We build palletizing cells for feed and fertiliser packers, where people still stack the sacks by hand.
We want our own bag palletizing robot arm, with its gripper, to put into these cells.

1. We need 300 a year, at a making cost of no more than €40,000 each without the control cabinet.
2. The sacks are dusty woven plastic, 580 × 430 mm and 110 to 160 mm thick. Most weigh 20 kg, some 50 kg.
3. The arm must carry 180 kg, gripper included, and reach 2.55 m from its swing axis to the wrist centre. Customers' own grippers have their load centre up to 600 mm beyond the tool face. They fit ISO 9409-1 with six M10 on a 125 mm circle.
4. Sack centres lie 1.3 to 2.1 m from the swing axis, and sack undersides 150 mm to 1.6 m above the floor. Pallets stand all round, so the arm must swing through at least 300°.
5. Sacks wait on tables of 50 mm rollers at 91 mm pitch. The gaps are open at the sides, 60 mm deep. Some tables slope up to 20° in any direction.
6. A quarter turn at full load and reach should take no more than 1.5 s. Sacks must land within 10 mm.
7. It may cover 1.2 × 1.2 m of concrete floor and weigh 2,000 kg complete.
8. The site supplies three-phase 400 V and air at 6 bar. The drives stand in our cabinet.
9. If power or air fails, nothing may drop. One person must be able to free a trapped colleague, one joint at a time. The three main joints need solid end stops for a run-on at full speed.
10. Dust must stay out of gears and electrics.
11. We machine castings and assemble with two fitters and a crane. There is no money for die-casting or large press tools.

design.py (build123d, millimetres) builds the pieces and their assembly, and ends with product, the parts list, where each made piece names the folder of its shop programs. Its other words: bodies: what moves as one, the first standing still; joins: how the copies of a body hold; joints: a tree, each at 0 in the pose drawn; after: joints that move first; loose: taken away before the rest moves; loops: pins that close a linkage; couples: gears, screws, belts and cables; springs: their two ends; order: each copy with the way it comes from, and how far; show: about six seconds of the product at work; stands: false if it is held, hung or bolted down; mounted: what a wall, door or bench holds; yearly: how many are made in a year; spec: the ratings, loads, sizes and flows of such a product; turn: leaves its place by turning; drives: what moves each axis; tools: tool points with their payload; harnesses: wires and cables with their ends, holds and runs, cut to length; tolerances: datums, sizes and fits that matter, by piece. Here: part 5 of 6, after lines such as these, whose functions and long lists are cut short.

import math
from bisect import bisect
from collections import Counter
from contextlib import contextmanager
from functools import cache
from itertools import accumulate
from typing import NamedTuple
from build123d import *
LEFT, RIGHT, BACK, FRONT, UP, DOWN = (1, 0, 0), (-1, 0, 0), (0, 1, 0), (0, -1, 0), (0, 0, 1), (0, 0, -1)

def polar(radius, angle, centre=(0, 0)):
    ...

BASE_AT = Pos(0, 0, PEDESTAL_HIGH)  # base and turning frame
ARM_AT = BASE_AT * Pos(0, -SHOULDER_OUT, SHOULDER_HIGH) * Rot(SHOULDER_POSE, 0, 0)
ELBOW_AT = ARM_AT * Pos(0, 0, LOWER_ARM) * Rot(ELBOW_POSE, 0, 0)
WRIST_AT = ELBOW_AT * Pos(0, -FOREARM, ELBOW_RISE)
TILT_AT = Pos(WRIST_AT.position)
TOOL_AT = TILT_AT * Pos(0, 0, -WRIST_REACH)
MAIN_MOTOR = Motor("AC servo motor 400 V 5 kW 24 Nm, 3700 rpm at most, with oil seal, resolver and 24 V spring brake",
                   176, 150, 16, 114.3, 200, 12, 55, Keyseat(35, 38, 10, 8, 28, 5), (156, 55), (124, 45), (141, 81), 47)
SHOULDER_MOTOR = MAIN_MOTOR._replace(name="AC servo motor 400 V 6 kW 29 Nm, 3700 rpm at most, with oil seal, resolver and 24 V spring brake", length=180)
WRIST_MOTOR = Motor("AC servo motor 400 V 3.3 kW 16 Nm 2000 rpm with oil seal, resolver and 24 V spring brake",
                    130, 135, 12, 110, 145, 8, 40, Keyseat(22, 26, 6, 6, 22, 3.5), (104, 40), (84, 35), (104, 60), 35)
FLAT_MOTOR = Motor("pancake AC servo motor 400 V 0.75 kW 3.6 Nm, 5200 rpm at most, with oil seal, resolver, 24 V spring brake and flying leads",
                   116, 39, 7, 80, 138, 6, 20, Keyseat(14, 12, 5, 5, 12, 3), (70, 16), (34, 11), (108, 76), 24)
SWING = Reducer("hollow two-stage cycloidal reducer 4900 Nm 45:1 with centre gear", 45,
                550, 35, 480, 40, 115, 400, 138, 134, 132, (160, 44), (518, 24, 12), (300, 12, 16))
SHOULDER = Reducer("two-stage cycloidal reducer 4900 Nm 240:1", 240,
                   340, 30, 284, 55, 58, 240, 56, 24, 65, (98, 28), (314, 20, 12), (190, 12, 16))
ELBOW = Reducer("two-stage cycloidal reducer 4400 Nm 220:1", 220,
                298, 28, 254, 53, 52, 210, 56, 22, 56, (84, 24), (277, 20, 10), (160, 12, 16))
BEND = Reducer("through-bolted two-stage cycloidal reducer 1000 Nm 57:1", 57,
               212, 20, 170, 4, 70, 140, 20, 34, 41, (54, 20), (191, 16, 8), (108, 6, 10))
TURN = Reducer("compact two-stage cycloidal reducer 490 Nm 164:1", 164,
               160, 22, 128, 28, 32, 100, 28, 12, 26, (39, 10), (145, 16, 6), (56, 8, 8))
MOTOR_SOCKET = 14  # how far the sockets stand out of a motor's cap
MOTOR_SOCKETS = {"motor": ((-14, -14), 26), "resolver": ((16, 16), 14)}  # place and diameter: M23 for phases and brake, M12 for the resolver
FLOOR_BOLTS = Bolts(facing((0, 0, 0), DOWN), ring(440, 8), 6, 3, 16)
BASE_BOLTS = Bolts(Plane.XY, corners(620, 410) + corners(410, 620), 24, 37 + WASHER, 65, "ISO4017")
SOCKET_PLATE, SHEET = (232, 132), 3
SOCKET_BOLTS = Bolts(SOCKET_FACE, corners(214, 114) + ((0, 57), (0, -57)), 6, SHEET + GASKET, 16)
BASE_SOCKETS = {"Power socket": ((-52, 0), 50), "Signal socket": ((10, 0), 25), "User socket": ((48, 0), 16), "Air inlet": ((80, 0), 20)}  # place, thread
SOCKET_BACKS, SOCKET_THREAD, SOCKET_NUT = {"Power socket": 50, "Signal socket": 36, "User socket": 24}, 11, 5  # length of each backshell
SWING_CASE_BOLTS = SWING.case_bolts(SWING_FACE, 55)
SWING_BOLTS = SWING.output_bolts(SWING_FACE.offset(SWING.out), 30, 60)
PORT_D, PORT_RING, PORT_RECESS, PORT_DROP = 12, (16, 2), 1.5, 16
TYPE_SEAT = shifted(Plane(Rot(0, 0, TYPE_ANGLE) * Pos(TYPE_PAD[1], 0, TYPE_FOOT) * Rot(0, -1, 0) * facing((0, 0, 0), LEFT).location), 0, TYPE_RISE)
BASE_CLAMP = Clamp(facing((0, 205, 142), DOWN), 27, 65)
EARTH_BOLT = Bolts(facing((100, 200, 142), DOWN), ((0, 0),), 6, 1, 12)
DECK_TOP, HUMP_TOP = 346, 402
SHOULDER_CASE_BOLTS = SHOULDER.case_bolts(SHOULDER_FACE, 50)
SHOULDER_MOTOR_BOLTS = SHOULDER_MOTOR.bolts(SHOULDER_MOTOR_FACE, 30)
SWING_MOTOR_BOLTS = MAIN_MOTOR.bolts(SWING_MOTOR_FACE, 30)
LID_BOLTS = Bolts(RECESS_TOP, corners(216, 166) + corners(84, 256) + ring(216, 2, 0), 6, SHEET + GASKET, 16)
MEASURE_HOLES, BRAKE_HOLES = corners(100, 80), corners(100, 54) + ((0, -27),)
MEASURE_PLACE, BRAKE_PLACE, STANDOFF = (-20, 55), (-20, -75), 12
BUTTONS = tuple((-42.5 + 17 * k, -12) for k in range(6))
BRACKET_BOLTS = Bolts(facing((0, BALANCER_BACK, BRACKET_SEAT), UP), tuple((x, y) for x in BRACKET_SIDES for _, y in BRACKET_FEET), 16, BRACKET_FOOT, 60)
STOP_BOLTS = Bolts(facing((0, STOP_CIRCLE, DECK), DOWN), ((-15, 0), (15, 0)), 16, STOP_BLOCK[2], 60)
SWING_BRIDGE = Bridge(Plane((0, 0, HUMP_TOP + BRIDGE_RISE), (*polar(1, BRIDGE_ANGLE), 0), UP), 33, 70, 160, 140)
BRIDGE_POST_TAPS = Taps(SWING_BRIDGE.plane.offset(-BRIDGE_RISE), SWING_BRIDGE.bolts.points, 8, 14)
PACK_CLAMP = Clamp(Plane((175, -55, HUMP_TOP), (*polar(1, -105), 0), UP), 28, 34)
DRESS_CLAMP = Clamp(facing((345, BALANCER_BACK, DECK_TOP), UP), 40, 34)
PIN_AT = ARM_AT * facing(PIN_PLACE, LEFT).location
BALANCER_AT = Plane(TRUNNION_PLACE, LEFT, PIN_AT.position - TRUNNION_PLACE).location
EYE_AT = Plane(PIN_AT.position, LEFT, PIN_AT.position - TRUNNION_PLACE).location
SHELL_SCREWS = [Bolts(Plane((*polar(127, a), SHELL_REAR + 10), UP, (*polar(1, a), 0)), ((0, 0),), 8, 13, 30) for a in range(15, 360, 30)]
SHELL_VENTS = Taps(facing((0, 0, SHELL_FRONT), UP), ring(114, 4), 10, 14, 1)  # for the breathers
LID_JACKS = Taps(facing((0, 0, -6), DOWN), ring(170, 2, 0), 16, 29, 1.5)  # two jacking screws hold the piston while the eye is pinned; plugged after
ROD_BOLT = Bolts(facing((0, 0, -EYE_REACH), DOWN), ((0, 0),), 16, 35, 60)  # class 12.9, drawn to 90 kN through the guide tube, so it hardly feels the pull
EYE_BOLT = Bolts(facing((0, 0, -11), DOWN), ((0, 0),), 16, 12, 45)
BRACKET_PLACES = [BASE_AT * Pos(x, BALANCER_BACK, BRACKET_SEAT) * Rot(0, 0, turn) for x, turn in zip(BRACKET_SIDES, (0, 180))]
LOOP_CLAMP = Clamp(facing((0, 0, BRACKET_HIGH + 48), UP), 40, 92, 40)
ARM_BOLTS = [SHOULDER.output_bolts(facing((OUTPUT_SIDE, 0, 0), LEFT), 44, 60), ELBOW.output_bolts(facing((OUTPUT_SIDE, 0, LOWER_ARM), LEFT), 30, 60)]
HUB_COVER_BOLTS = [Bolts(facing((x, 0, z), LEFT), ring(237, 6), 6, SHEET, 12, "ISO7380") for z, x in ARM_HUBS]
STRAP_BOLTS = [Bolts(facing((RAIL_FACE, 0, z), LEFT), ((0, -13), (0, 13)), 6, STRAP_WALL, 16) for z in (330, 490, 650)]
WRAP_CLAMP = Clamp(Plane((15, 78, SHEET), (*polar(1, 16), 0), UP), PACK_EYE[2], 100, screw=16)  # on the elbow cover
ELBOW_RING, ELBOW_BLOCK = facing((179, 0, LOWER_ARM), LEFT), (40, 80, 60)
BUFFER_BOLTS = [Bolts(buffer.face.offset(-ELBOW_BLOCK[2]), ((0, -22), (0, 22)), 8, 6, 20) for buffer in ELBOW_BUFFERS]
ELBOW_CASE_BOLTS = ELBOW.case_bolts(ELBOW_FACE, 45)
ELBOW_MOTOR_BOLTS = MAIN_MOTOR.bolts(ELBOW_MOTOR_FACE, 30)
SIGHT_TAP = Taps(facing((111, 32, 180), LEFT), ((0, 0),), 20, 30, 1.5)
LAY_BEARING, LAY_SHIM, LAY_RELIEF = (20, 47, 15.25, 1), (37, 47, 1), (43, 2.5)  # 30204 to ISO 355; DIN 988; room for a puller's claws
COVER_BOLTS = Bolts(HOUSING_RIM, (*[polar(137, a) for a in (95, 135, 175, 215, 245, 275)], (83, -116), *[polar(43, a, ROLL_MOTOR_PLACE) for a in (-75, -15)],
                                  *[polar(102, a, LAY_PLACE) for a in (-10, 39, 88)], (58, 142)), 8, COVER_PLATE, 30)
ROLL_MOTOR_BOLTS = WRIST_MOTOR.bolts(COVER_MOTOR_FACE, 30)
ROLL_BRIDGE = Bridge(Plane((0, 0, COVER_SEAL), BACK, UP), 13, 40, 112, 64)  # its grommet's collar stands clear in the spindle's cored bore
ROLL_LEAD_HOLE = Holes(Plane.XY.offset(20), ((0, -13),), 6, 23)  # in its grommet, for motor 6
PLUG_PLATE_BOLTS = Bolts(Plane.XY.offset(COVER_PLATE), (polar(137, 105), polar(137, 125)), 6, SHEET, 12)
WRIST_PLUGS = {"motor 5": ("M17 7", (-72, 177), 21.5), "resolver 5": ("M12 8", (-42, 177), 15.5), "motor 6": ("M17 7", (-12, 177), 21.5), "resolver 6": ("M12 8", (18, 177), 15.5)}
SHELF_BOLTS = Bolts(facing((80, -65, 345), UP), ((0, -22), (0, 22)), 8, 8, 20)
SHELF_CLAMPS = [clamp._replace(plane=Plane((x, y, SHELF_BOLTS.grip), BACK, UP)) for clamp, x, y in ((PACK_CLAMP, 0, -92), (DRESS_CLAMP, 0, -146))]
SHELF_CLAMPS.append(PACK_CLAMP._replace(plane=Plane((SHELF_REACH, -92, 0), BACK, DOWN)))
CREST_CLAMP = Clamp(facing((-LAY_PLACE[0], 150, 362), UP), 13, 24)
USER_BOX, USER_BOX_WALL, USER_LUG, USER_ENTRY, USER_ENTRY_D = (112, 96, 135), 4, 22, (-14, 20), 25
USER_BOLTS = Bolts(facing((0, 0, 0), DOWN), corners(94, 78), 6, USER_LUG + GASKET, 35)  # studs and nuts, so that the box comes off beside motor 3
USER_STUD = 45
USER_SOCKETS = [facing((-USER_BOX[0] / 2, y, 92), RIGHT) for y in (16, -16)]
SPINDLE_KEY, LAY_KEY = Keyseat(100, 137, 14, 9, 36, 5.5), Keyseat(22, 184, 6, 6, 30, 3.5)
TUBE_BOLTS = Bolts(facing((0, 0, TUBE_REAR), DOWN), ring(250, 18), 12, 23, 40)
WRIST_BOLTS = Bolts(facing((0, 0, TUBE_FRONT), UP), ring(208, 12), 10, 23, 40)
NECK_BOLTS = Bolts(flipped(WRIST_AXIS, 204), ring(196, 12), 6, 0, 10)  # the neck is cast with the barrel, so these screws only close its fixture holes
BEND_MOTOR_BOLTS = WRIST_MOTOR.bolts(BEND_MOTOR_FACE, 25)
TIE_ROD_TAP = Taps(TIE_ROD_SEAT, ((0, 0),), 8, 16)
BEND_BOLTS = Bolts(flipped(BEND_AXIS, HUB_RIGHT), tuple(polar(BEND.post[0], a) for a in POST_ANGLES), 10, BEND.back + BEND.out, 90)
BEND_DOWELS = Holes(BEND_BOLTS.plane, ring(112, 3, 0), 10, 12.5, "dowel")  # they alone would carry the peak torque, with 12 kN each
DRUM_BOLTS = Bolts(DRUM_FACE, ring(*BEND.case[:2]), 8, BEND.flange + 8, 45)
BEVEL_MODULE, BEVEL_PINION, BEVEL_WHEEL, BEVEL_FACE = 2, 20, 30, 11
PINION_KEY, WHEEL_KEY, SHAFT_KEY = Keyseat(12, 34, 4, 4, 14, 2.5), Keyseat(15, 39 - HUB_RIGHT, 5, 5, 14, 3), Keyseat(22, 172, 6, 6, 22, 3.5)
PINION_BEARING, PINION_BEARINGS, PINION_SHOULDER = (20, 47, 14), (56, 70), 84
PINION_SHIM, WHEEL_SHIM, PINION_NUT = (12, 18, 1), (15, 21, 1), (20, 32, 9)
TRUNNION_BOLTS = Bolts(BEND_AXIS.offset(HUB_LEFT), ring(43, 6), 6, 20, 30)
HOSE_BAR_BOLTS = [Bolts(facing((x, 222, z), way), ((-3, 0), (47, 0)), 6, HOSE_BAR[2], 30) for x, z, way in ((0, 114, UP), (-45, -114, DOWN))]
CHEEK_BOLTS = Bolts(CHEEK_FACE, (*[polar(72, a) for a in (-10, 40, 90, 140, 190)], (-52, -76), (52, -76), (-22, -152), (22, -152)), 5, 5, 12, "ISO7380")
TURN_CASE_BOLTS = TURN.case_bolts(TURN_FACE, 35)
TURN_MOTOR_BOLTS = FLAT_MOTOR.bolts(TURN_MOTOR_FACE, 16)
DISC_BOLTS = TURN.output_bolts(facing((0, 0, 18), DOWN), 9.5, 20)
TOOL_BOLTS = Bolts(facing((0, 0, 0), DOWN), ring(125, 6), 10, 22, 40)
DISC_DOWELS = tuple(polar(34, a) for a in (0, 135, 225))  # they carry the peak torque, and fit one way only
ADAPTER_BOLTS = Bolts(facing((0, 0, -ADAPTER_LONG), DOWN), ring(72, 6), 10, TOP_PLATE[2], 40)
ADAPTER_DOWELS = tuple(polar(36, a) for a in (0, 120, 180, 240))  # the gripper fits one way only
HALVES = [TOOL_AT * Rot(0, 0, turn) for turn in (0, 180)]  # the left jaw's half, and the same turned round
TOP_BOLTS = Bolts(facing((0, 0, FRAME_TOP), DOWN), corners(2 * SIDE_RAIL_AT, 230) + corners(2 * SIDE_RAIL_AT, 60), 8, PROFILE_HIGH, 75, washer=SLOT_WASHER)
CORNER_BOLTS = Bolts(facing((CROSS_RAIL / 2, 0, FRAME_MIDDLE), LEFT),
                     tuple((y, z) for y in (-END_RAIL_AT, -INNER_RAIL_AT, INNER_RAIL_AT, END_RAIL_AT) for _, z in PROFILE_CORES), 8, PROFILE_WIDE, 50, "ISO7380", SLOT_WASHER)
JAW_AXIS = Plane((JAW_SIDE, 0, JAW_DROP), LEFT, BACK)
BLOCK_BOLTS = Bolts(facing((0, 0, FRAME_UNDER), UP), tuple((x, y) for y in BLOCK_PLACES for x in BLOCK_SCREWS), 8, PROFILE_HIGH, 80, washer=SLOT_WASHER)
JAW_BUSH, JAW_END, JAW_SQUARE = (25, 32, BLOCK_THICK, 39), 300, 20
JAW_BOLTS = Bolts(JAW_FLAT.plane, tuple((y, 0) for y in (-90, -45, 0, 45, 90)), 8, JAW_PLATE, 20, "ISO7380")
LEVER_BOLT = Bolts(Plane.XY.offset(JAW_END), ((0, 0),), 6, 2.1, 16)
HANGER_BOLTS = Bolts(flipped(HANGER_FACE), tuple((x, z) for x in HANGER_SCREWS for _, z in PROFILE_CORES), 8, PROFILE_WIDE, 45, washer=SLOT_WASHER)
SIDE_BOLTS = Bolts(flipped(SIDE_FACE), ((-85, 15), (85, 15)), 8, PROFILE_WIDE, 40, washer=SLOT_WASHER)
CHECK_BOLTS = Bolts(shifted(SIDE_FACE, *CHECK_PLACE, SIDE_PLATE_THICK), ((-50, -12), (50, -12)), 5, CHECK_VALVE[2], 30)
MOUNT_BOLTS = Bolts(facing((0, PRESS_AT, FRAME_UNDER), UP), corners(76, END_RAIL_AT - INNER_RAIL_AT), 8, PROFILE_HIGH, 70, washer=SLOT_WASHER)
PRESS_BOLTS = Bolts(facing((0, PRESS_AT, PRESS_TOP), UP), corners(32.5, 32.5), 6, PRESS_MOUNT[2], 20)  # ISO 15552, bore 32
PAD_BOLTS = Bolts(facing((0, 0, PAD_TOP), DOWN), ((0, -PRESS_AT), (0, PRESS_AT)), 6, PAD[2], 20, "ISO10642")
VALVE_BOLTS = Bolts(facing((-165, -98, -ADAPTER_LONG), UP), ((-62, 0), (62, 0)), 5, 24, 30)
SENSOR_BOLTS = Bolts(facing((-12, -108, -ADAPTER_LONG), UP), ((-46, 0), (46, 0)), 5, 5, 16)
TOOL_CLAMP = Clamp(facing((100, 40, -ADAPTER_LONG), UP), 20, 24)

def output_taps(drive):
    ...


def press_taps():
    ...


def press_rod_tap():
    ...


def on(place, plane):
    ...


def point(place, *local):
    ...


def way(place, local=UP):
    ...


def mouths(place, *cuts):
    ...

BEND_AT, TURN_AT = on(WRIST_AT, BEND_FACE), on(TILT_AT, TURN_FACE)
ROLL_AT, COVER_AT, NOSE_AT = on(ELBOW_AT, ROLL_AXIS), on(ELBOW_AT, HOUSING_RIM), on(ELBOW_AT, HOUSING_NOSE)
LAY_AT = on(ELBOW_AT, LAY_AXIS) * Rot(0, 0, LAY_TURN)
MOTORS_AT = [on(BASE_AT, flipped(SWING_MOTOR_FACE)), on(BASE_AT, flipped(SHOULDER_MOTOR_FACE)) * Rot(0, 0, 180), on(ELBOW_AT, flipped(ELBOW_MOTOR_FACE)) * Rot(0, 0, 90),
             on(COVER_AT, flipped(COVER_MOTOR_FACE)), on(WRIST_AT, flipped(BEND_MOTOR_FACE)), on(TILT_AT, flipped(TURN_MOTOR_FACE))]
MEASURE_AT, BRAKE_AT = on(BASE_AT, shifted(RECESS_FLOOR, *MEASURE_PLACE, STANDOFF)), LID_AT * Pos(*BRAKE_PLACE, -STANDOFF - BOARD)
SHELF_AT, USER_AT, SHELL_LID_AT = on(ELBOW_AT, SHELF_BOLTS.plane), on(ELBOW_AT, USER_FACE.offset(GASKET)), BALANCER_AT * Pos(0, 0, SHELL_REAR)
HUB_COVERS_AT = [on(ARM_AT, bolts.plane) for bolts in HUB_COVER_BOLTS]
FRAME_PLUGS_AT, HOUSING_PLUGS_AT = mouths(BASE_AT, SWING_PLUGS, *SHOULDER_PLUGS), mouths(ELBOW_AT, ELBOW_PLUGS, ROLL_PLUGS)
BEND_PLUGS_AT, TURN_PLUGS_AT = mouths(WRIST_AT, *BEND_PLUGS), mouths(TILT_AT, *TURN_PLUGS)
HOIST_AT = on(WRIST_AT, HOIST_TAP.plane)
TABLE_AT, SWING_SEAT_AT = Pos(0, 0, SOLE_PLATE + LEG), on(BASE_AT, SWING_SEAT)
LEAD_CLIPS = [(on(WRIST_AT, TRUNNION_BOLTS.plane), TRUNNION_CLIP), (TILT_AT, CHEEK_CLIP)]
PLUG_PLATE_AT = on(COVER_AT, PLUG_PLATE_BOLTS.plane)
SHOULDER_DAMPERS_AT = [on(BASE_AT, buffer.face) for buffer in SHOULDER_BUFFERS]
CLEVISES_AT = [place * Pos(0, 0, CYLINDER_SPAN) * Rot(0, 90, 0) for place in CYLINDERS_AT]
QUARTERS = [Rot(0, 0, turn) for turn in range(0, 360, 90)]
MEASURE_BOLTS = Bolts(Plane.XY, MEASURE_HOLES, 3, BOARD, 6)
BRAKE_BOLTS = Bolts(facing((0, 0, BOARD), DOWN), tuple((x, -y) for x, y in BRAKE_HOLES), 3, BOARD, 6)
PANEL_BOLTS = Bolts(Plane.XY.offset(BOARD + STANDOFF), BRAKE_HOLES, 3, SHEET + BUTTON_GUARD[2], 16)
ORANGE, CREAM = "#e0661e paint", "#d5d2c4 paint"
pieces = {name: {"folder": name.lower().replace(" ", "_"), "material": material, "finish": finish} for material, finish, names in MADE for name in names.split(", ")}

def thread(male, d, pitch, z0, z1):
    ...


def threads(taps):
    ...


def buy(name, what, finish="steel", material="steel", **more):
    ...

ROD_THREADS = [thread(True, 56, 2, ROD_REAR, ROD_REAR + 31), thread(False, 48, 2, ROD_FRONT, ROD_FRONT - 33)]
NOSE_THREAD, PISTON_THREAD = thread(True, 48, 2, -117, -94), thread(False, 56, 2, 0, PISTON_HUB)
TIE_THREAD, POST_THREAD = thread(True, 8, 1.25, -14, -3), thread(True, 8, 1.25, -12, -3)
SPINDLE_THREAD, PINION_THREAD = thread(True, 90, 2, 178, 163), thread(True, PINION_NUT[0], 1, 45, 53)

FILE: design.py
for name, planned in {"Piston rod": ROD_THREADS, "Rod nose": [NOSE_THREAD], "Piston": [PISTON_THREAD], "Tie rod": [TIE_THREAD], "Bridge post": [POST_THREAD], "Roll spindle": [SPINDLE_THREAD],
                      "Bend shaft": [PINION_THREAD], "Turning frame": threads(BRIDGE_POST_TAPS), "Wrist housing": threads(TIE_ROD_TAP)}.items():
    pieces[name]["threads"] = planned

# part: copies in a unit, finish
MOTOR_PARTS = {"case": (1, "black paint"), "stator": (1, "copper"), "bearing": (2, "steel"), "brake": (1, "black paint"), "resolver": (1, "black paint"),
               "O-ring": (1, "black rubber"), "seal": (1, "black rubber"), "rotor": (1, "steel")}
REDUCER_PARTS = {"case": (1, ORANGE), "bearing": (2, "steel"), "seal": (1, "black rubber"), "carrier": (1, "steel"), "disc": (2, "steel"), "crank": (3, "steel"),
                 "input": (1, "steel"), "O-ring": (1, "black rubber")}
RUBBERS = {"seal": "rubber FKM", "O-ring": "rubber NBR"}
for size, motor, masses in (("Main", MAIN_MOTOR, (6600, 7500, 300, 4600, 1300, 1.5, 9, 5400)), ("Wrist", WRIST_MOTOR, (3300, 3500, 110, 1900, 780, 1.5, 7, 2300)),
                            ("Shoulder", SHOULDER_MOTOR, (7500, 9000, 350, 4600, 1300, 1.5, 9, 6300)), ("Flat", FLAT_MOTOR, (1450, 630, 14, 340, 70, 1, 4, 700))):
    for (part, (_, finish)), grams in zip(MOTOR_PARTS.items(), masses):
        buy(f"{size} motor {part}", motor.name, finish, RUBBERS.get(part, "steel"), grams=grams)
pieces["Flat motor case"]["finish"] = ORANGE
for axis, drive, masses in (("Swing", SWING, (46000, 4500, 300, 55000, 11000, 2600, 9900, 24)), ("Shoulder", SHOULDER, (18500, 1150, 70, 23500, 4150, 1200, 720, 8)),
                            ("Elbow", ELBOW, (14500, 1000, 60, 16300, 3000, 820, 670, 7)), ("Bend", BEND, (4400, 300, 25, 4300, 820, 250, 290, 5)),
                            ("Turn", TURN, (2700, 220, 18, 1770, 370, 86, 70, 3))):
    for (part, (_, finish)), grams in zip(REDUCER_PARTS.items(), masses):
        buy(f"{axis} reducer {part}", drive.name, finish, RUBBERS.get(part, "steel"), grams=grams)
    if drive is not BEND:
        pieces[f"{axis} reducer carrier"]["threads"] = threads(output_taps(drive))
for name, (what, grams) in {"Front": ("taper roller bearing 32928", 2500), "Rear": ("taper roller bearing 32922", 1200), "Layshaft": ("taper roller bearing 30204", 120),
                            "Eye": ("spherical roller bearing 22208", 520), "Cheek": ("sealed ball bearing 6012-2RS", 420), "Pinion": ("angular contact ball bearing 7204, matched for light preload", 110)}.items():
    for part in ("outer", "inner"):
        buy(f"{name} bearing {part} ring", what, grams=grams / 2)
for name, size in {"Guard": "110 x 130 x 8", "Front": "160 x 190 x 13", "Rear": "70 x 90 x 7", "Eye": "50 x 68 x 8"}.items():
    buy(f"{name} seal", f"radial lip seal with dust lip, DIN 3760 AS {size}", "black rubber", "rubber FKM")
for name, what in {"Power socket": "M40, 600 V 25 A, earthed shell, 28", "Signal socket": "M23, 12", "User socket": "M12, 8"}.items():
    buy(name, f"rear-mounted panel socket {what} shrouded crimp contacts, sealed collar and closed backshell, IP67", "nickel", "brass",
        threads=[thread(True, BASE_SOCKETS[name][1], 1.5, 0, SOCKET_THREAD)])
buy("Air inlet", "bulkhead push-in union for 8 mm hose", "nickel", "brass", threads=[thread(True, BASE_SOCKETS["Air inlet"][1], 1.5, 0, -14)])
for name, (_, d) in BASE_SOCKETS.items():
    buy(f"{name} nut", f"lock nut M{d} x 1.5", "nickel", "brass", threads=[thread(False, d, 1.5, 0, SOCKET_NUT)])
buy("Needle bearing", "needle roller bearing NK 17/16, without inner ring", grams=24)
buy("Lead clip", "rubber-lined P-clip DIN 3016, 6 x 9", "zinc steel")
buy("Drain O-ring", "O-ring {} x {}".format(*PORT_RING), "black rubber", "rubber NBR")
buy("Elbow buffer", "polyurethane buffer block {} x {} x {}, 92 Shore A, on a steel sole".format(*ELBOW_BLOCK), "#d9771f rubber", "TPU")
for name, key in {"Spindle key": SPINDLE_KEY, "Layshaft key": LAY_KEY, "Coupling key": SHAFT_KEY, "Pinion key": PINION_KEY, "Wheel key": WHEEL_KEY}.items():
    buy(name, f"parallel key DIN 6885 A {key.width} x {key.height} x {key.length}")
# The clamps open on a hinge; each is drawn shut, as one piece
for name, clamp in {"Trunk clamp": BASE_CLAMP, "Pack clamp": PACK_CLAMP, "Conduit clamp": DRESS_CLAMP, "Loop clamp": LOOP_CLAMP, "Wrap clamp": WRAP_CLAMP, "Crest clamp": CREST_CLAMP,
                    "Cable clamp": TOOL_CLAMP}.items():
    buy(name, f"hinged cable clamp {clamp.bore} mm, {clamp.high} high", "black plastic", "PA6")
pieces.update({name: {"bought": what} for name, what in {"Base dowel": "ISO2338 16x40", "Cover dowel": "ISO2338 8x24", "Tool dowel": "ISO2338 10x24",
                                                         "Adapter dowel": "ISO2338 10x24", "Swing dowel": "ISO2338 10x24",
                                                         "Base washer": "ISO7089 M24", "Wrap clamp nut": "ISO7040 M5", "User box nut": "ISO7040 M6", "User box stud": f"ISO4026 M6x{USER_STUD}",
                                                         "Clevis clip": "DIN6799 12"}.items()})
for name, long in {"Bend dowel": 24, "Disc dowel": 20}.items():
    buy(name, f"slotted spring pin ISO 8752 10 x {long}", "blackened steel", "spring steel")
for name, size in {"Base": "16 x 40", "Cover": "8 x 24"}.items():
    buy(f"{name} diamond pin", f"diamond dowel pin {size}, hardened and ground, with a press-fit shank")
buy("Stop sleeve", "polyurethane buffer sleeve 58 x 31, tight on a 44 mm pin", "#d9771f rubber", "TPU")
buy("Damper", "polyurethane buffer 40 x 25 with M12 stud", "#d9771f rubber", "TPU", threads=[thread(True, 12, 1.75, 0, -16)])
buy("Hoist eye", "swivel lifting eye M16 x 20, rated for 1 t in every direction", "zinc steel", threads=[thread(True, 16, 2, 0, -20)])
buy("Oil plug", "taper screw plug DIN 906 M16 x 1.5, coated with sealant", "zinc steel", threads=[thread(True, 16, 1.5, 0, -10)])
buy("Wrist oil plug", "taper screw plug DIN 906 M10 x 1, coated with sealant", "zinc steel", threads=[thread(True, 10, 1, 0, -8)])
buy("Lock nut", "self-locking shaft nut KM18, M90 x 2", threads=[thread(False, 90, 2, 0, 16)])
buy("Pinion nut", "self-locking shaft nut KMK4, M20 x 1", threads=[thread(False, PINION_NUT[0], 1, 0, PINION_NUT[2])])
buy("Pinion circlip", "internal circlip DIN 472 47 x 1.75", "blackened steel", "spring steel", flexible=True)
for name, size in {"Layshaft": LAY_SHIM, "Pinion": PINION_SHIM, "Wheel": WHEEL_SHIM}.items():
    buy(f"{name} shim", "shim washer DIN 988 {} x {} x {}, its thickness chosen on assembly".format(*size))
buy("Breather", "sintered bronze breather plug M10 x 1", "bronze", "sintered bronze", threads=[thread(True, SHELL_VENTS.m, SHELL_VENTS.pitch, 0, -8)])
buy("Sight glass", "oil sight glass M20 x 1.5, coated with sealant", "aluminium", "aluminium", threads=[thread(True, SIGHT_TAP.m, SIGHT_TAP.pitch, 0, -10)])
buy("Recess grommet", "slit cable grommet 44 x 21", "black rubber", "rubber NBR")
buy("User grommet", f"slit cable grommet {USER_ENTRY_D} x 8", "black rubber", "rubber NBR")
buy("Swing grommet", f"slit cable grommet {SWING_BRIDGE.hole} x {SWING_BRIDGE.bore}", "black rubber", "rubber NBR")
buy("Roll grommet", f"slit cable grommet {ROLL_BRIDGE.hole} for two bundles, {ROLL_BRIDGE.bore} and {ROLL_LEAD_HOLE.d}", "black rubber", "rubber NBR")
buy("Plug boot", "slit cable boot 26 x 42 for a 6 mm lead", "black rubber", "rubber NBR")
buy("Button cap", "snap-in sealing cap for a push button, 13 mm hole", "black rubber", "silicone")
buy("Nose cap", "sealing end cap 47 x 6.5", "black rubber", "rubber NBR")
buy("Board post", "hexagon standoff M3 x 12, male and female", "brass", "brass", threads=[thread(True, 3, 0.5, 0, -6), thread(False, 3, 0.5, STANDOFF, 4)])
buy("Board spacer", "hexagon standoff M3 x 12, tapped through", "brass", "brass", threads=[thread(False, 3, 0.5, STANDOFF, 0)])
buy("Trunnion bush", "flanged bronze bush 50 x 58 x 38", "bronze", "sintered bronze")
buy("Jaw bush", "flanged bronze bush {} x {} x {}".format(*JAW_BUSH), "bronze", "sintered bronze")
buy("Bevel pinion", "hardened stock bevel gear, module 2, 20 teeth, with keyway")
buy("Bevel wheel", "hardened stock bevel gear, module 2, 30 teeth, with keyway and set screw")
buy("Earth lock washer", "serrated lock washer DIN 6798 A 6.4", "zinc steel", "spring steel")
buy("Lever washer", "large washer ISO 7093 M6", "stainless steel", "stainless steel 304")
buy("Cylinder pivot", "shoulder screw ISO 7379 16 x 25, M12", "blackened steel", threads=[thread(True, 12, 1.75, 0, -18)])
buy("Rail cap", "end cap with barbed pegs for 30 x 60 profile", "black plastic", "PA6")  # the pegs are drawn plain
buy("Clevis pin", "hardened clevis pin 16 x 36 with groove", "zinc steel")
for name, what, grams in (("Jaw", "round air cylinder 63 x 80, 6 bar, with rear eye, rod clevis and position switch", 2500),
                          ("Press", "air cylinder 32 x 80, 6 bar, ISO 15552, its rod extended by 72 and tapped M6", 760)):
    buy(f"{name} cylinder", what, "aluminium", "aluminium", grams=0.7 * grams)
    buy(f"{name} rod", what, "chrome", grams=0.3 * grams)
pieces["Press cylinder"]["threads"], pieces["Press rod"]["threads"] = threads(press_taps()), threads(press_rod_tap())
buy("Valve block", "manifold of four 5/2 solenoid valves 24 V 1 W with silencers, pressure switch and a 2 bar regulator for two of them", "#b9bcc4 paint", "aluminium", grams=1100)
buy("Check valve", "double pilot check valve with flow controls", "aluminium", "aluminium", grams=380)
buy("Sensor box", "M12 distributor box 24 V for valves and switches", "black plastic", "PA6", grams=300)
buy("Sack", "filled sack, 20 kg", "#ece6bf plastic", "PP", grams=20000, prop=True)

# ================================================================ Order of assembly, bodies and joins
# Screws in the reducers and between the links are class 12.9 on degreased faces; all of M8 and under go in with thread locker.
# Flange sealant closes the swing and bend reducers' carriers, the guard tube, the riser's foot, and the gear, drum and cheek covers; it is no piece
# Pinions and the coupling are warmed to 150 C, which opens a 35 mm bore by 0.05 against 0.02 of grip. They slide onto the keyed motor shafts
# and shrink tight, so no force passes the motors' bearings; named press
bodies, joins, order, used = {}, [], [], Counter()
benches = [order]


def take(body, name, count=1):
    """The next copies of a piece, which move with that body."""
    copies = [f"{name}-{used[name] + k + 1}" for k in range(count)]
    used[name] += count
    bodies.setdefault(body, []).extend(copies)
    return copies


def step(copies, toward=UP, travel=60):
    benches[-1].append({"put": copies, "from": toward, "travel": travel} if benches[-1] else {"put": copies})
    return copies


def put(body, name, toward=UP, travel=60, count=1, **held):
    """Puts copies in place; press="Base-1" names a join and its other side."""
    copies = step(take(body, name, count), toward, travel)
    joins.extend([copy, other, kind] for copy in copies for kind, other in held.items())
    return copies[0]


def fasten(body, name, bolts, place, singly=False, finish="blackened steel", travel=0):
    pieces[name] = {"bought": f"{bolts.kind} M{bolts.m}x{bolts.length}", "finish": "zinc steel" if body == "tool" or "jaw" in body else finish}
    if bolts.washer:
        buy(washer := name.replace("screw", "washer"), f"large washer ISO 7093 M{bolts.m}", "zinc steel")
        put(body, washer, way(on(place, bolts.plane)), 10, len(bolts.points))
    for count in [1] * len(bolts.points) if singly else [len(bolts.points)]:
        put(body, name, way(on(place, bolts.plane)), travel or (200 if singly else bolts.length + 2), count)


@contextmanager
def bench(name, toward, travel):
    """What is put inside is built aside, and then goes in as one."""
    benches.append([])
    yield
    steps = benches.pop()
    first = not benches[-1]
    benches[-1] += [{"group": name, "steps": steps}, {"put": ["@" + name]} if first else {"put": ["@" + name], "from": toward, "travel": travel}]


def motor_unit(size, body, rotor):
    return step([copy for part, (count, *_) in MOTOR_PARTS.items() for copy in take(rotor if part == "rotor" else body, f"{size} motor {part}", count)])[-1]


def reducer_unit(axis, case, carrier, shaft=None):
    side = {"case": case, "bearing": case, "seal": case, "O-ring": case, "carrier": carrier, "disc": carrier, "crank": carrier, "input": shaft}
    return [copy for part, (count, *_) in REDUCER_PARTS.items() if side[part] for copy in take(side[part], f"{axis} reducer {part}", count)]


def bearing(name, outer_body, housing, inner_body, shaft, toward, travel):
    outer, inner = step(take(outer_body, f"{name} bearing outer ring") + take(inner_body, f"{name} bearing inner ring"), toward, travel)
    joins.extend([[outer, housing, "press"], [inner, shaft, "press"]])


# Pedestal: MIG fillet welds
put("base", "Sole plate")
put("base", "Leg", count=4, weld="Sole plate-1")
for k, quarter in enumerate(QUARTERS):
    legs = [f"Leg-{k + 1}", f"Leg-{(k - 1) % 4 + 1}"]
    for leg in legs:
        joins.append([put("base", "Gusset", way(quarter, LEFT), 120, weld=leg), "Sole plate-1", "weld"])
    joins.append([put("base", "Beam", UP, 160, weld=legs[0]), legs[1], "weld"])
put("base", "Table plate")
joins += [["Table plate-1", f"{name}-{k}", "weld"] for name in ("Leg", "Beam") for k in (1, 2, 3, 4)]

# Base and axis 1
put("base", "Base dowel", press="Table plate-1")
put("base", "Base diamond pin", press="Table plate-1")
with bench("base", UP, 60):
    put("base", "Base")
    put("base", "Guard tube", UP, 120, press="Base-1")
    put("base", "Trunk clamp", DOWN, 160)
    fasten("base", "Clamp screw", BASE_CLAMP.bolts, BASE_AT)
    put("base", "Earth lock washer", DOWN, 20)
    fasten("base", "Earth screw", EARTH_BOLT, BASE_AT, finish="zinc steel")
    put("base", "Type plate", way(TYPE_SEAT.location), 20, glue="Base-1")
    put("base", "Stop pin", UP, 80, press="Base-1")
    put("base", "Stop sleeve", press="Stop pin-1")
    put("base", "Oil plug", RIGHT, 20)
    put("base", "Swing dowel", press="Base-1")
    put("base", "Drain O-ring")
put("base", "Base washer", count=len(BASE_BOLTS.points))
fasten("base", "Base bolt", BASE_BOLTS, BASE_AT)
with bench("turning frame", UP, 260):
    put("frame", "Turning frame")
    step(reducer_unit("Swing", "frame", "base", "centre gear"), DOWN, 120)
    fasten("frame", "Swing case screw", SWING_CASE_BOLTS, BASE_AT)
    put("frame", "Stop block", DOWN)
    fasten("frame", "Stop screw", STOP_BOLTS, BASE_AT)
fasten("base", "Flange screw", SWING_BOLTS, BASE_AT)
put("frame", "Guard seal", press="Turning frame-1")
with bench("motor 1", UP, 80):
    rotor = motor_unit("Main", "frame", "rotor 1")
    put("rotor 1", "Swing pinion", DOWN, press=rotor)
fasten("frame", "Main motor screw", SWING_MOTOR_BOLTS, BASE_AT)
for place in FRAME_PLUGS_AT:
    put("frame", "Oil plug", way(place), 20)
for place in SHOULDER_DAMPERS_AT:
    put("frame", "Damper", way(place), 25)
put("frame", "Bridge post", UP, 20, 2)
put("frame", "Riser tube", UP, 340)
put("frame", "Riser gasket")
put("frame", "Swing bridge")
fasten("frame", "Bridge screw", SWING_BRIDGE.bolts, BASE_AT)
for name, clamp in (("Pack", PACK_CLAMP), ("Conduit", DRESS_CLAMP)):
    put("frame", f"{name} clamp")
    fasten("frame", f"{name} clamp screw", clamp.bolts, BASE_AT)
put("frame", "Board post", count=len(MEASURE_HOLES))
put("frame", "Measurement board", UP, 130)
fasten("frame", "Board screw", MEASURE_BOLTS, MEASURE_AT)

# Axis 2 and the lower arm
step(reducer_unit("Shoulder", "frame", "lower arm"), LEFT, 80)
fasten("frame", "Shoulder case screw", SHOULDER_CASE_BOLTS, BASE_AT)
with bench("lower arm", LEFT, 140):
    put("lower arm", "Lower arm")
    put("lower arm", "Name plate", way(ARM_AT, FRONT), 20, glue="Lower arm-1")
    put("lower arm", "Stop pin", RIGHT, 80, press="Lower arm-1")
    for bolts in BUFFER_BOLTS:
        put("lower arm", "Elbow buffer", way(on(ARM_AT, bolts.plane)), 25)
        fasten("lower arm", "Buffer screw", bolts, ARM_AT, travel=80)
fasten("lower arm", "Shoulder flange screw", ARM_BOLTS[0], ARM_AT)
with bench("motor 2", RIGHT, 220):
    rotor = motor_unit("Shoulder", "frame", "rotor 2")
    put("rotor 2", "Shoulder reducer input", LEFT, press=rotor)
fasten("frame", "Main motor screw", SHOULDER_MOTOR_BOLTS, BASE_AT)

# Balancer, closed under a press
SPRINGS = ("Outer spring", "Middle spring", "Inner spring")
NOSEWARD, TAILWARD = way(BALANCER_AT), way(BALANCER_AT, DOWN)
with bench("balancer", (0, 0.5, 1), 300):
    put("balancer", "Balancer shell")
    put("balancer", "Guide ring", NOSEWARD, press="Balancer shell-1")
    put("balancer", "Breather", NOSEWARD, 20, len(SHELL_VENTS.points))
    for name in SPRINGS:
        put("balancer", name, TAILWARD, 420)
    with bench("piston", TAILWARD, 490):
        put("balancer rod", "Piston rod")
        put("balancer rod", "Piston", TAILWARD)
        put("balancer rod", "Rod nose", NOSEWARD)
    with bench("balancer lid", TAILWARD, 420):
        put("balancer", "Balancer lid")
        put("balancer", "Guide tube", NOSEWARD, press="Balancer lid-1")
        put("balancer", "Guide bush", NOSEWARD, press="Guide tube-1")
    for bolts in SHELL_SCREWS:
        fasten("balancer", "Shell screw", bolts, BALANCER_AT)
    with bench("balancer eye", NOSEWARD, 40):
        put("balancer rod", "Balancer eye")
        bearing("Eye", "balancer rod", "Balancer eye-1", "lower arm", "Eye shaft-1", RIGHT, 40)
        put("balancer rod", "Eye ring", RIGHT, press="Balancer eye-1")
        put("balancer rod", "Eye seal", LEFT, press="Balancer eye-1")
        put("balancer rod", "Eye seal", RIGHT, press="Eye ring-1")
        put("lower arm", "Eye washer", RIGHT, 20)
    fasten("balancer rod", "Rod screw", ROD_BOLT, EYE_AT, travel=500)
    for side, outward, inward in (("left", LEFT, RIGHT), ("right", RIGHT, LEFT)):
        with bench(f"{side} bracket", outward, 60):
            bracket = put("frame", "Balancer bracket")
            put("frame", "Trunnion bush", inward, press=bracket)
fasten("frame", "Bracket screw", BRACKET_BOLTS, BASE_AT)
put("lower arm", "Eye shaft", LEFT, 110, press="Lower arm-1")
fasten("lower arm", "Eye screw", EYE_BOLT, PIN_AT)
put("balancer", "Oil plug", TAILWARD, 20, len(LID_JACKS.points))
put("frame", "Loop clamp")
fasten("frame", "Clamp screw", LOOP_CLAMP.bolts, BRACKET_PLACES[0])

# Arm housing with axes 3 and 4
FORWARD, REARWARD, OVER = way(ELBOW_AT, FRONT), way(ELBOW_AT, BACK), way(ELBOW_AT)
with bench("arm housing", RIGHT, 60):
    put("housing", "Arm housing")
    step(reducer_unit("Elbow", "housing", "lower arm"), LEFT, 80)
    fasten("housing", "Elbow case screw", ELBOW_CASE_BOLTS, ELBOW_AT)
    for place in HOUSING_PLUGS_AT:
        put("housing", "Oil plug", way(place), 15)
    put("housing", "Sight glass", LEFT, 20)
    with bench("motor 3", RIGHT, 400):
        rotor = motor_unit("Main", "housing", "rotor 3")
        put("rotor 3", "Elbow reducer input", LEFT, press=rotor)
    fasten("housing", "Main motor screw", ELBOW_MOTOR_BOLTS, ELBOW_AT)
    bearing("Front", "housing", "Arm housing-1", "forearm", "Roll spindle-1", FORWARD, 60)
    put("housing", "Front seal", FORWARD, press="Arm housing-1")
    put("forearm", "Roll spindle", FORWARD, 360)
    bearing("Rear", "housing", "Arm housing-1", "forearm", "Roll spindle-1", REARWARD, 150)
    put("housing", "Needle bearing", REARWARD, press="Arm housing-1")
    bearing("Layshaft", "housing", "Arm housing-1", "layshaft", "Layshaft-1", REARWARD, 120)
    put("forearm", "Spindle shim", REARWARD, 120)
    put("forearm", "Spindle key", RIGHT, 15)
    put("forearm", "Roll wheel", REARWARD, 120, press="Roll spindle-1")
    put("forearm", "Lock nut", REARWARD, 80)
    with bench("layshaft", REARWARD, 130):
        put("layshaft", "Layshaft")
        put("layshaft", "Layshaft key", way(LAY_AT, LEFT), 10)
        put("layshaft", "Lay wheel", REARWARD, press="Layshaft-1")
    bearing("Layshaft", "housing", "Gear cover-1", "layshaft", "Layshaft-1", REARWARD, 30)
    put("housing", "Cover dowel", REARWARD, press="Arm housing-1")
    put("housing", "Cover diamond pin", REARWARD, press="Arm housing-1")
    with bench("gear cover", REARWARD, 60):
        put("housing", "Gear cover")
        put("housing", "Layshaft shim", FORWARD, 30)
    fasten("housing", "Gear cover screw", COVER_BOLTS, ELBOW_AT)
    put("housing", "Rear seal", REARWARD, press="Gear cover-1")
    with bench("motor 4", REARWARD, 100):
        rotor = motor_unit("Wrist", "housing", "rotor 4")
        put("rotor 4", "Roll pinion", FORWARD, press=rotor)
    fasten("housing", "Roll motor screw", ROLL_MOTOR_BOLTS, COVER_AT)
fasten("lower arm", "Flange screw", ARM_BOLTS[1], ARM_AT)
put("lower arm", "Shoulder cover", LEFT)
with bench("elbow cover", LEFT, 60):
    put("lower arm", "Elbow cover")
    put("lower arm", "Wrap clamp", LEFT)
    fasten("lower arm", "Wrap clamp screw", WRAP_CLAMP.bolts, HUB_COVERS_AT[1])
    put("lower arm", "Wrap clamp nut", RIGHT, 20, 2)
for bolts in HUB_COVER_BOLTS:
    fasten("lower arm", "Hub cover screw", bolts, ARM_AT, finish=ORANGE)
for bolts in STRAP_BOLTS:
    put("lower arm", "Cable strap", LEFT)
    fasten("lower arm", "Strap screw", bolts, ARM_AT)
put("housing", "Plug plate", REARWARD)
fasten("housing", "Plug plate screw", PLUG_PLATE_BOLTS, COVER_AT)
put("housing", "Cable shelf", OVER)
fasten("housing", "Shelf screw", SHELF_BOLTS, ELBOW_AT)
for name, clamp in zip(("Pack", "Conduit", "Pack"), SHELF_CLAMPS):
    put("housing", f"{name} clamp", way(on(SHELF_AT, clamp.plane)), 40)
    fasten("housing", f"{name} clamp screw", clamp.bolts, SHELF_AT)
put("housing", "Crest clamp", OVER)
fasten("housing", "Clamp screw", CREST_CLAMP.bolts, ELBOW_AT)
put("forearm", "Forearm tube", FORWARD)
fasten("forearm", "Forearm screw", TUBE_BOLTS, ROLL_AT, singly=True)

# Wrist with axes 5 and 6: it comes off the forearm as one unit, and its motors are changed on the bench
with bench("wrist", FORWARD, 260):
    put("forearm", "Wrist housing")
    fasten("forearm", "Neck screw", NECK_BOLTS, WRIST_AT, singly=True, travel=20)
    for place in BEND_PLUGS_AT:
        put("forearm", "Wrist oil plug", way(place), 12)
    put("forearm", "Hoist eye", way(HOIST_AT), 40)
    with bench("bevel shaft", FORWARD, 240):
        put("rotor 5", "Bend shaft")
        put("rotor 5", "Coupling key", RIGHT)
        for _ in PINION_BEARINGS:
            bearing("Pinion", "forearm", "Wrist housing-1", "rotor 5", "Bend shaft-1", FORWARD, 70)
        put("rotor 5", "Pinion nut", FORWARD, 40)
        put("rotor 5", "Pinion shim", FORWARD, 30)
        put("rotor 5", "Pinion key", RIGHT)
    put("forearm", "Pinion circlip", FORWARD, 110, snap="Wrist housing-1")
    put("rotor 5", "Bevel pinion", FORWARD, 100, press="Bend shaft-1")
    put("forearm", "Nose cap", FORWARD, press="Wrist housing-1")
    with bench("motor 5", REARWARD, 200):
        rotor = motor_unit("Wrist", "forearm", "rotor 5")
        put("rotor 5", "Coupling", FORWARD, press=rotor)
    fasten("forearm", "Bend motor screw", BEND_MOTOR_BOLTS, WRIST_AT)
    put("forearm", "Tie rod", REARWARD, 140)
    with bench("tilting housing", DOWN, 200):
        put("tilt", "Tilting housing")
        for place in TURN_PLUGS_AT:
            put("tilt", "Wrist oil plug", way(place), 12)
        step(reducer_unit("Turn", "tilt", "tool"), DOWN)
        fasten("tilt", "Turn case screw", TURN_CASE_BOLTS, TILT_AT, finish=ORANGE)
        with bench("motor 6", UP, 280):
            rotor = motor_unit("Flat", "tilt", "rotor 6")
            put("rotor 6", "Turn reducer input", DOWN, press=rotor)
        fasten("tilt", "Turn motor screw", TURN_MOTOR_BOLTS, TILT_AT)
        put("tool", "Disc dowel", DOWN, count=len(DISC_DOWELS), press="Turn reducer carrier-1")
        put("tool", "Tool disc", DOWN)
        fasten("tool", "Disc screw", DISC_BOLTS, TOOL_AT)
    put("forearm", "Bend dowel", RIGHT, count=len(BEND_DOWELS.points), press="Wrist housing-1")
    with bench("reducer 5", RIGHT, 120):
        step(reducer_unit("Bend", "tilt", "forearm", "bevel"))
        put("bevel", "Wheel shim", LEFT, 30)
        put("bevel", "Wheel key", way(BEND_AT * Rot(0, 0, 180 / BEVEL_WHEEL), LEFT), 10)
        put("bevel", "Bevel wheel", LEFT, press="Bend reducer input-1")
    fasten("forearm", "Bend carrier screw", BEND_BOLTS, WRIST_AT)
    put("tilt", "Drum cover", RIGHT)
    fasten("tilt", "Drum screw", DRUM_BOLTS, TILT_AT)
    bearing("Cheek", "tilt", "Tilting housing-1", "forearm", "Wrist trunnion-1", LEFT, 50)
    put("forearm", "Wrist trunnion", LEFT)
    fasten("forearm", "Trunnion screw", TRUNNION_BOLTS, WRIST_AT)
    for bolts in HOSE_BAR_BOLTS:
        put("forearm", "Hose bar", way(on(WRIST_AT, bolts.plane)))
        fasten("forearm", "Hose bar screw", bolts, WRIST_AT)
fasten("forearm", "Wrist screw", WRIST_BOLTS, ROLL_AT, singly=True)

# Covers that close over the harness
with bench("roll bridge", REARWARD, 60):
    put("housing", "Roll bridge")
    put("housing", "Roll grommet", FORWARD, 30, press="Roll bridge-1")
fasten("housing", "Bridge screw", ROLL_BRIDGE.bolts, COVER_AT)
put("tilt", "Plug boot", LEFT, 90, press="Tilting housing-1")
for body_name, (place, clip) in zip(("forearm", "tilt"), LEAD_CLIPS):
    put(body_name, "Lead clip", LEFT, 30)
    fasten(body_name, "Lead clip screw", clip.bolts, place)
put("tilt", "Cheek cover", LEFT)
fasten("tilt", "Cheek screw", CHEEK_BOLTS, TILT_AT, finish=ORANGE)
put("frame", "Swing grommet", UP, 30, press="Swing bridge-1")
put("frame", "Recess grommet", RIGHT, 30, press="Turning frame-1")
put("housing", "User grommet", REARWARD, 25, press="Arm housing-1")
# The sockets come on the harness. Box and plate are held beside their seats while the sockets are pushed through from behind.
put("housing", "User gasket", FORWARD)
with bench("user box", FORWARD, 60):
    put("housing", "User box")
    for _ in USER_SOCKETS:
        benches[-1].append({"put": take("housing", "User socket"), "path": [[45, 0, 0], [110 * v for v in REARWARD]]})
        put("housing", "User socket nut", RIGHT, 30)
    put("housing", "User box stud", REARWARD, 20, len(USER_BOLTS.points))
put("housing", "User box nut", REARWARD, 12, len(USER_BOLTS.points))
put("base", "Socket gasket", BACK)
with bench("socket plate", BACK, 60):
    put("base", "Socket plate")
    for name in BASE_SOCKETS:
        socket_from, nut_from = (FRONT, BACK) if name in SOCKET_BACKS else (BACK, FRONT)
        put("base", name, socket_from)
        put("base", f"{name} nut", nut_from)
fasten("base", "Plate screw", SOCKET_BOLTS, BASE_AT)
put("base", "Floor plate", DOWN)
fasten("base", "Floor screw", FLOOR_BOLTS, TABLE_AT, finish="zinc steel")
put("frame", "Recess gasket")
with bench("recess lid", UP, 60):
    put("frame", "Recess lid")
    put("frame", "Button cap", UP, 10, len(BUTTONS), snap="Recess lid-1")
    put("frame", "Button guard")
    put("frame", "Board spacer", DOWN, count=len(BRAKE_HOLES))
    fasten("frame", "Spacer screw", PANEL_BOLTS, BRAKE_AT)
    put("frame", "Brake board", DOWN)
    fasten("frame", "Board screw", BRAKE_BOLTS, BRAKE_AT)
fasten("frame", "Lid screw", LID_BOLTS, BASE_AT, singly=True, travel=40)

# Gripper
SIDES = ("left", "right")
put("tool", "Tool dowel", DOWN, press="Tool disc-1")
put("tool", "Gripper adapter", DOWN)
fasten("tool", "Tool screw", TOOL_BOLTS, TOOL_AT)
# Adapter and top plate are first screwed together on the bench, reamed through both for the dowels, and marked as a pair.
put("tool", "Adapter dowel", DOWN, count=len(ADAPTER_DOWELS), press="Gripper adapter-1")
with bench("gripper frame", DOWN, 60):
    put("tool", "Top plate")
    put("tool", "Side rail", DOWN, count=2)
    fasten("tool", "Top plate screw", TOP_BOLTS, TOOL_AT)
    for side, half in zip(SIDES, HALVES):
        with bench(f"{side} end rail", DOWN, 80):
            put("tool", "End rail")
            put("tool", "Cylinder hanger", way(half, BACK))
            fasten("tool", "Hanger screw", HANGER_BOLTS, half)
    put("tool", "Inner rail", DOWN, 80, 2)
    for k, half in enumerate(HALVES):
        fasten("tool", "Corner screw", CORNER_BOLTS, half)
        for look in (BACK, FRONT):
            put("tool", "Rail cap", way(half, look), press=f"Side rail-{k + 1}")
        put("tool", "Side plate", way(half, LEFT))
        fasten("tool", "Side plate screw", SIDE_BOLTS, half)
        put("tool", "Check valve", way(half, LEFT))
        fasten("tool", "Valve screw", CHECK_BOLTS, half)
    put("tool", "Valve block")
    fasten("tool", "Valve screw", VALVE_BOLTS, TOOL_AT)
    put("tool", "Sensor box")
    fasten("tool", "Sensor box screw", SENSOR_BOLTS, TOOL_AT)
    put("tool", "Cable clamp")
    fasten("tool", "Clamp screw", TOOL_CLAMP.bolts, TOOL_AT)
fasten("tool", "Adapter screw", ADAPTER_BOLTS, TOOL_AT)
for side, half, clevis in zip(SIDES, HALVES, CLEVISES_AT):
    jaw, outward, inward = f"{side} jaw", way(half, BACK), way(half, FRONT)
    with bench(f"{side} press", DOWN, 40):
        put("tool", "Press mount")
        step(take("tool", "Press cylinder") + take("hold-down", "Press rod"), DOWN)
        fasten("tool", "Press screw", PRESS_BOLTS, half)
    fasten("tool", "Mount screw", MOUNT_BOLTS, half)
    with bench(jaw, DOWN, 40):
        put(jaw, "Jaw shaft")
        for end, on_from, bush_from in (("idle", inward, outward), ("driven", outward, inward)):
            with bench(f"{side} {end} block", on_from, 80):
                housing = put("tool", "Bearing block")
                put("tool", "Jaw bush", bush_from, press=housing)
        put(jaw, "Jaw lever", outward)
        put(jaw, "Lever washer", outward)
        fasten(jaw, "Lever screw", LEVER_BOLT, on(half, JAW_AXIS))
        put(jaw, "Jaw plate", way(half, LEFT))
        fasten(jaw, "Jaw screw", JAW_BOLTS, on(half, JAW_AXIS))
    fasten("tool", "Block screw", BLOCK_BOLTS, half)
    # From outside the frame, then down: the clevis goes over the lever
    benches[-1].append({"put": take(f"{side} cylinder", "Jaw cylinder") + take(f"{side} rod", "Jaw rod"), "path": [[0, 0, 60], [120 * v for v in outward]]})
    put("tool", "Cylinder pivot", outward)
    put(f"{side} rod", "Clevis pin", way(clevis), 45)
    put(f"{side} rod", "Clevis clip", way(clevis, RIGHT), 25)
put("hold-down", "Hold down plate", DOWN)
fasten("hold-down", "Hold down screw", PAD_BOLTS, TOOL_AT)
put("sack", "Sack", FRONT, 600)


# ================================================================ Wiring
# The drives, the supplies and the two-channel stop circuit stand in the controller's cabinet. A stop drops two monitored contactors in series,
# which break both the drives' supply and RELEASE, the brakes' own current.
#   400 V drives, Power socket:  10 to 12 A to motors 1 to 3, 6.6 A to motors 4 and 5, 3 A to motor 6, each with its own earth wire; pin 28 earths the Base
#   24 V 3.9 A RELEASE, Power socket 13 and 12:  Brake board, with a 5 A fuse, and two diodes and one pair of wires for each brake
#   24 V 0.8 A +24VB, Power socket 11, backed by a battery and live only through the cabinet's key switch:  Brake board, with a 2 A fuse, for the six hand buttons
#   24 V 0.4 A and RS-485, Signal socket:  Measurement board, with a 0.5 A fuse, and one screened cable for each resolver
#   24 V 0.3 A and the gripper's signals, User socket-3:  Sensor box, which feeds the valves and reads the switches
#   eight spare cores, Signal socket:  the two sockets of the User box
#   6 bar, 120 normal litres a minute, Air inlet:  Valve block, then the jaws through check valves, and the hold-down at 2 bar
# Each casting that carries a motor is earthed through that motor. Phases and brake share a 630 V power plug with a leading earth pin;
# the resolver has a plug of its own, its screen on the shell and on the board's GND.
# Outside the castings each motor's phases run in a PUR-sheathed cable. The sheath is taken off only where they twist, shut in the riser and the base
# or in the forearm: there they are single fine-stranded wires, and no cable is over 6 mm, so they bear the 285 degrees a metre of axis 1.
# Each harness is crimped into its plugs and sockets and tested on the bench; these pass every hole on their way, and the slit grommets go in afterwards.
# Arm parts from Motor 5 and Motor 6 at the Plug plate, and from Dress on the turning frame.
AXES, MOTOR_AMPS, BRAKE_AMPS = (1, 2, 3, 4, 5, 6), (10, 12, 10, 6.6, 6.6, 3), (0.8, 0.8, 0.8, 0.6, 0.6, 0.3)
MOTOR_WIRES = ("2.5 mm2 flex", "4 mm2 flex", "2.5 mm2 flex", "1.5 mm2 flex", "1.5 mm2 flex", "0.5 mm2 flex")
MOTOR_CABLES = (("4G2.5", 10.5), ("4G4", 12), ("4G2.5", 10.5), ("4G1.5", 8.5), ("4G1.5", 8.5), ("4G0.5", 6.5))
DATA_NETS = ["+24V", "GND", "DATA_A", "DATA_B"]
BRAKE_NETS = ["+24VB", *[f"BRAKE{axis}" for axis in AXES[::-1]], "", "RELEASE", *["0VB"] * 9]
BRAKE_SUPPLY = {"RELEASE": 13, "0VB": 12, "+24VB": 11}  # pins of the Power socket
GRIPPER_NETS = ["+24VU", "0VU", "OPEN", "SHUT", "PRESS", "AIR_OK", "LEFT_SHUT", "RIGHT_SHUT"]
PHASES = {"U": "black", "V": "brown", "W": "grey", "PE": "green-yellow"}
COLOURS = ("white", "brown", "green", "yellow", "grey", "pink", "blue", "red")
DRIVE_PINS = [pin for pin in range(1, 28) if pin not in BRAKE_SUPPLY.values()]
PHASE_PINS, COIL_PINS, RESOLVER_PINS = (1, 2, 6, 3), (4, 5), range(1, 7)  # of a motor's two sockets


def resolver_nets(axis):
    return ["EXC", "GND", f"SIN{axis}", "VMID", f"COS{axis}", "VMID"]


def brake_pins(axis):
    first = BRAKE_NETS.index(f"BRAKE{axis}") + 1
    return first, first + len(BRAKE_NETS) // 2


def plug(copy, by, place, at=(0, 0, 0), out=UP, **more):
    return {"on": copy, "by": by, "at": point(place, *at), "out": way(place, out), **more}


def held(place, at, along, **how):
    return {**how, "at": point(place, *at), "along": way(place, along)}


def clamped(copy, place, clamp):
    return held(on(place, clamp.plane), (clamp.side, 0, clamp.high), BACK, by=copy)


def strapped(name, eye):
    return {f"{name} {k}": held(on(ARM_AT, bolts.plane), (eye[0], 0, eye[1]), BACK, by=f"Cable strap-{k}") for k, bolts in enumerate(STRAP_BOLTS, 1)}


def led(place, *points):
    return [point(place, *p) for p in points]


def cable(kind, d, start, finish, nets, first, second, amps, colours=COLOURS):
    return {"kind": kind, "d": d, "from": start, "to": finish,
            "cores": [[net, str(a), str(b), colour, 0 if net == "PE" else amps] for net, a, b, colour in zip(nets, first, second, colours)]}


def hose(d, start, finish):
    return {"kind": f"blue PU hose {d}x{round(d * 2 / 3)}", "d": d, "from": start, "to": finish}


def motor_plugs(axis, motor, copy, **more):
    return {f"{name} {axis}": plug(copy, by, MOTORS_AT[axis - 1], (*place, -motor.overall - MOTOR_SOCKET), DOWN, keyed="coded inserts", **more)
            for (name, (place, _)), by in zip(MOTOR_SOCKETS.items(), ("M23 6", "M12 8"))}


def wrist_plug(name, out, mate, **more):
    by, place, _ = WRIST_PLUGS[name]
    return plug("Plug plate-1", by, PLUG_PLATE_AT, (*place, SHEET / 2), out, mates=mate, keyed="coded inserts", **more)


def dress_plug(name, out, mate):
    by, place = DRESS_PLUGS[name]
    return plug("Turning frame-1", by, BASE_AT, place, out, mates=mate)


def phase_nets(axis):
    return [phase if phase == "PE" else f"{phase}{axis}" for phase in PHASES]


def phase_wires(axis, size, start, first, finish, second):
    """The phases and earth of one motor as single wires."""
    return [[net, f"{start}.{a}", f"{finish}.{b}", f"{size} 600 V {colour}", MOTOR_AMPS[axis - 1] * (net != "PE")]
            for net, a, b, colour in zip(phase_nets(axis), first, second, PHASES.values())]


def motor_cable(axis, pins):
    """The same wires in their sheath, from where it begins to the motor's plug."""
    size, d = MOTOR_CABLES[axis - 1]
    return cable(f"{size} PUR robot cable 600 V", d, "sheaths", f"motor {axis}", phase_nets(axis), pins, PHASE_PINS, MOTOR_AMPS[axis - 1], PHASES.values())


def brake_wires(axis, size, start, pins):
    return [[net, f"{start}.{a}", f"motor {axis}.{b}", f"{size} {colour}", BRAKE_AMPS[axis - 1]]
            for net, a, b, colour in zip((f"BRAKE{axis}", "0VB"), pins, COIL_PINS, ("red", "blue"))]


def panel_socket(copy, wall, by, place, **more):
    return plug(wall, by, place, (0, 0, -SOCKET_BACKS[copy[:-2]]), DOWN, drawn=copy, **more)


def stripped(body_name, place, at, along):
    return held(place, at, along, by="strip", body=body_name)


arm_cables, arm_wires = [], [["PE", "power.28", "earth.1", "2.5 mm2 green-yellow"]]
for axis, size in zip(AXES, MOTOR_WIRES):
    pins = DRIVE_PINS[4 * axis - 4:]
    arm_wires += phase_wires(axis, size, "power", pins, "sheaths", pins) + brake_wires(axis, "AWG20 flex", "brakes", brake_pins(axis))
    arm_cables.append(motor_cable(axis, pins))
    arm_cables.append(cable("3x2x0.14 screened twisted pair robot cable", 5, "resolvers 1-3" if axis < 4 else "resolvers 4-6", f"resolver {axis}",
                            resolver_nets(axis), range(6 * ((axis - 1) % 3) + 1, 19), RESOLVER_PINS, 0.05))
arm_wires += [[net, f"power.{pin}", f"brakes.{BRAKE_NETS.index(net) + 1}", f"0.75 mm2 flex {colour}", amps]
              for (net, pin), colour, amps in zip(BRAKE_SUPPLY.items(), ("red", "blue", "orange"), (sum(BRAKE_AMPS), sum(BRAKE_AMPS), max(BRAKE_AMPS)))]
arm_cables += [
    cable("2x2x0.25 screened twisted pair robot cable", 5.2, "signal", "data", DATA_NETS, range(1, 5), range(1, 5), 0.4),
    *[cable("4x0.25 robot cable", 4.6, "signal", f"user {k}", [f"USER{k}{core}" for core in "ABCD"], range(4 * k + 1, 13), range(1, 5), 0.1) for k in (1, 2)],
    cable("8x0.25 robot cable", 6, "gripper in", "gripper", GRIPPER_NETS, range(1, 9), range(1, 9), 0.3),
    hose(8, "air in", "air"),
]
VALVES_AT, SENSOR_AT = on(TOOL_AT, VALVE_BOLTS.plane), on(TOOL_AT, SENSOR_BOLTS.plane)
CONDUIT, WRAP = "grey conduit 30", "white conduit 56"  # the wrap is a jacket of silvered cloth
DRESS_PLUGS = {"gripper": ("M12 8", (200, 10, HUMP_TOP + 8)), "air": ("fitting", (200, 38, HUMP_TOP + 8))}
POSTS_AT = mouths(BASE_AT, BRIDGE_POST_TAPS)
CLOCK_SPRING = led(TILT_AT, *[(122, *polar(radius, -45 * k)) for k, radius in enumerate((38, 48, 55, 58, 58, 58, 58, 58), 1)])

harnesses = [{
    "name": "Arm",
    "after": "Forearm tube-1",
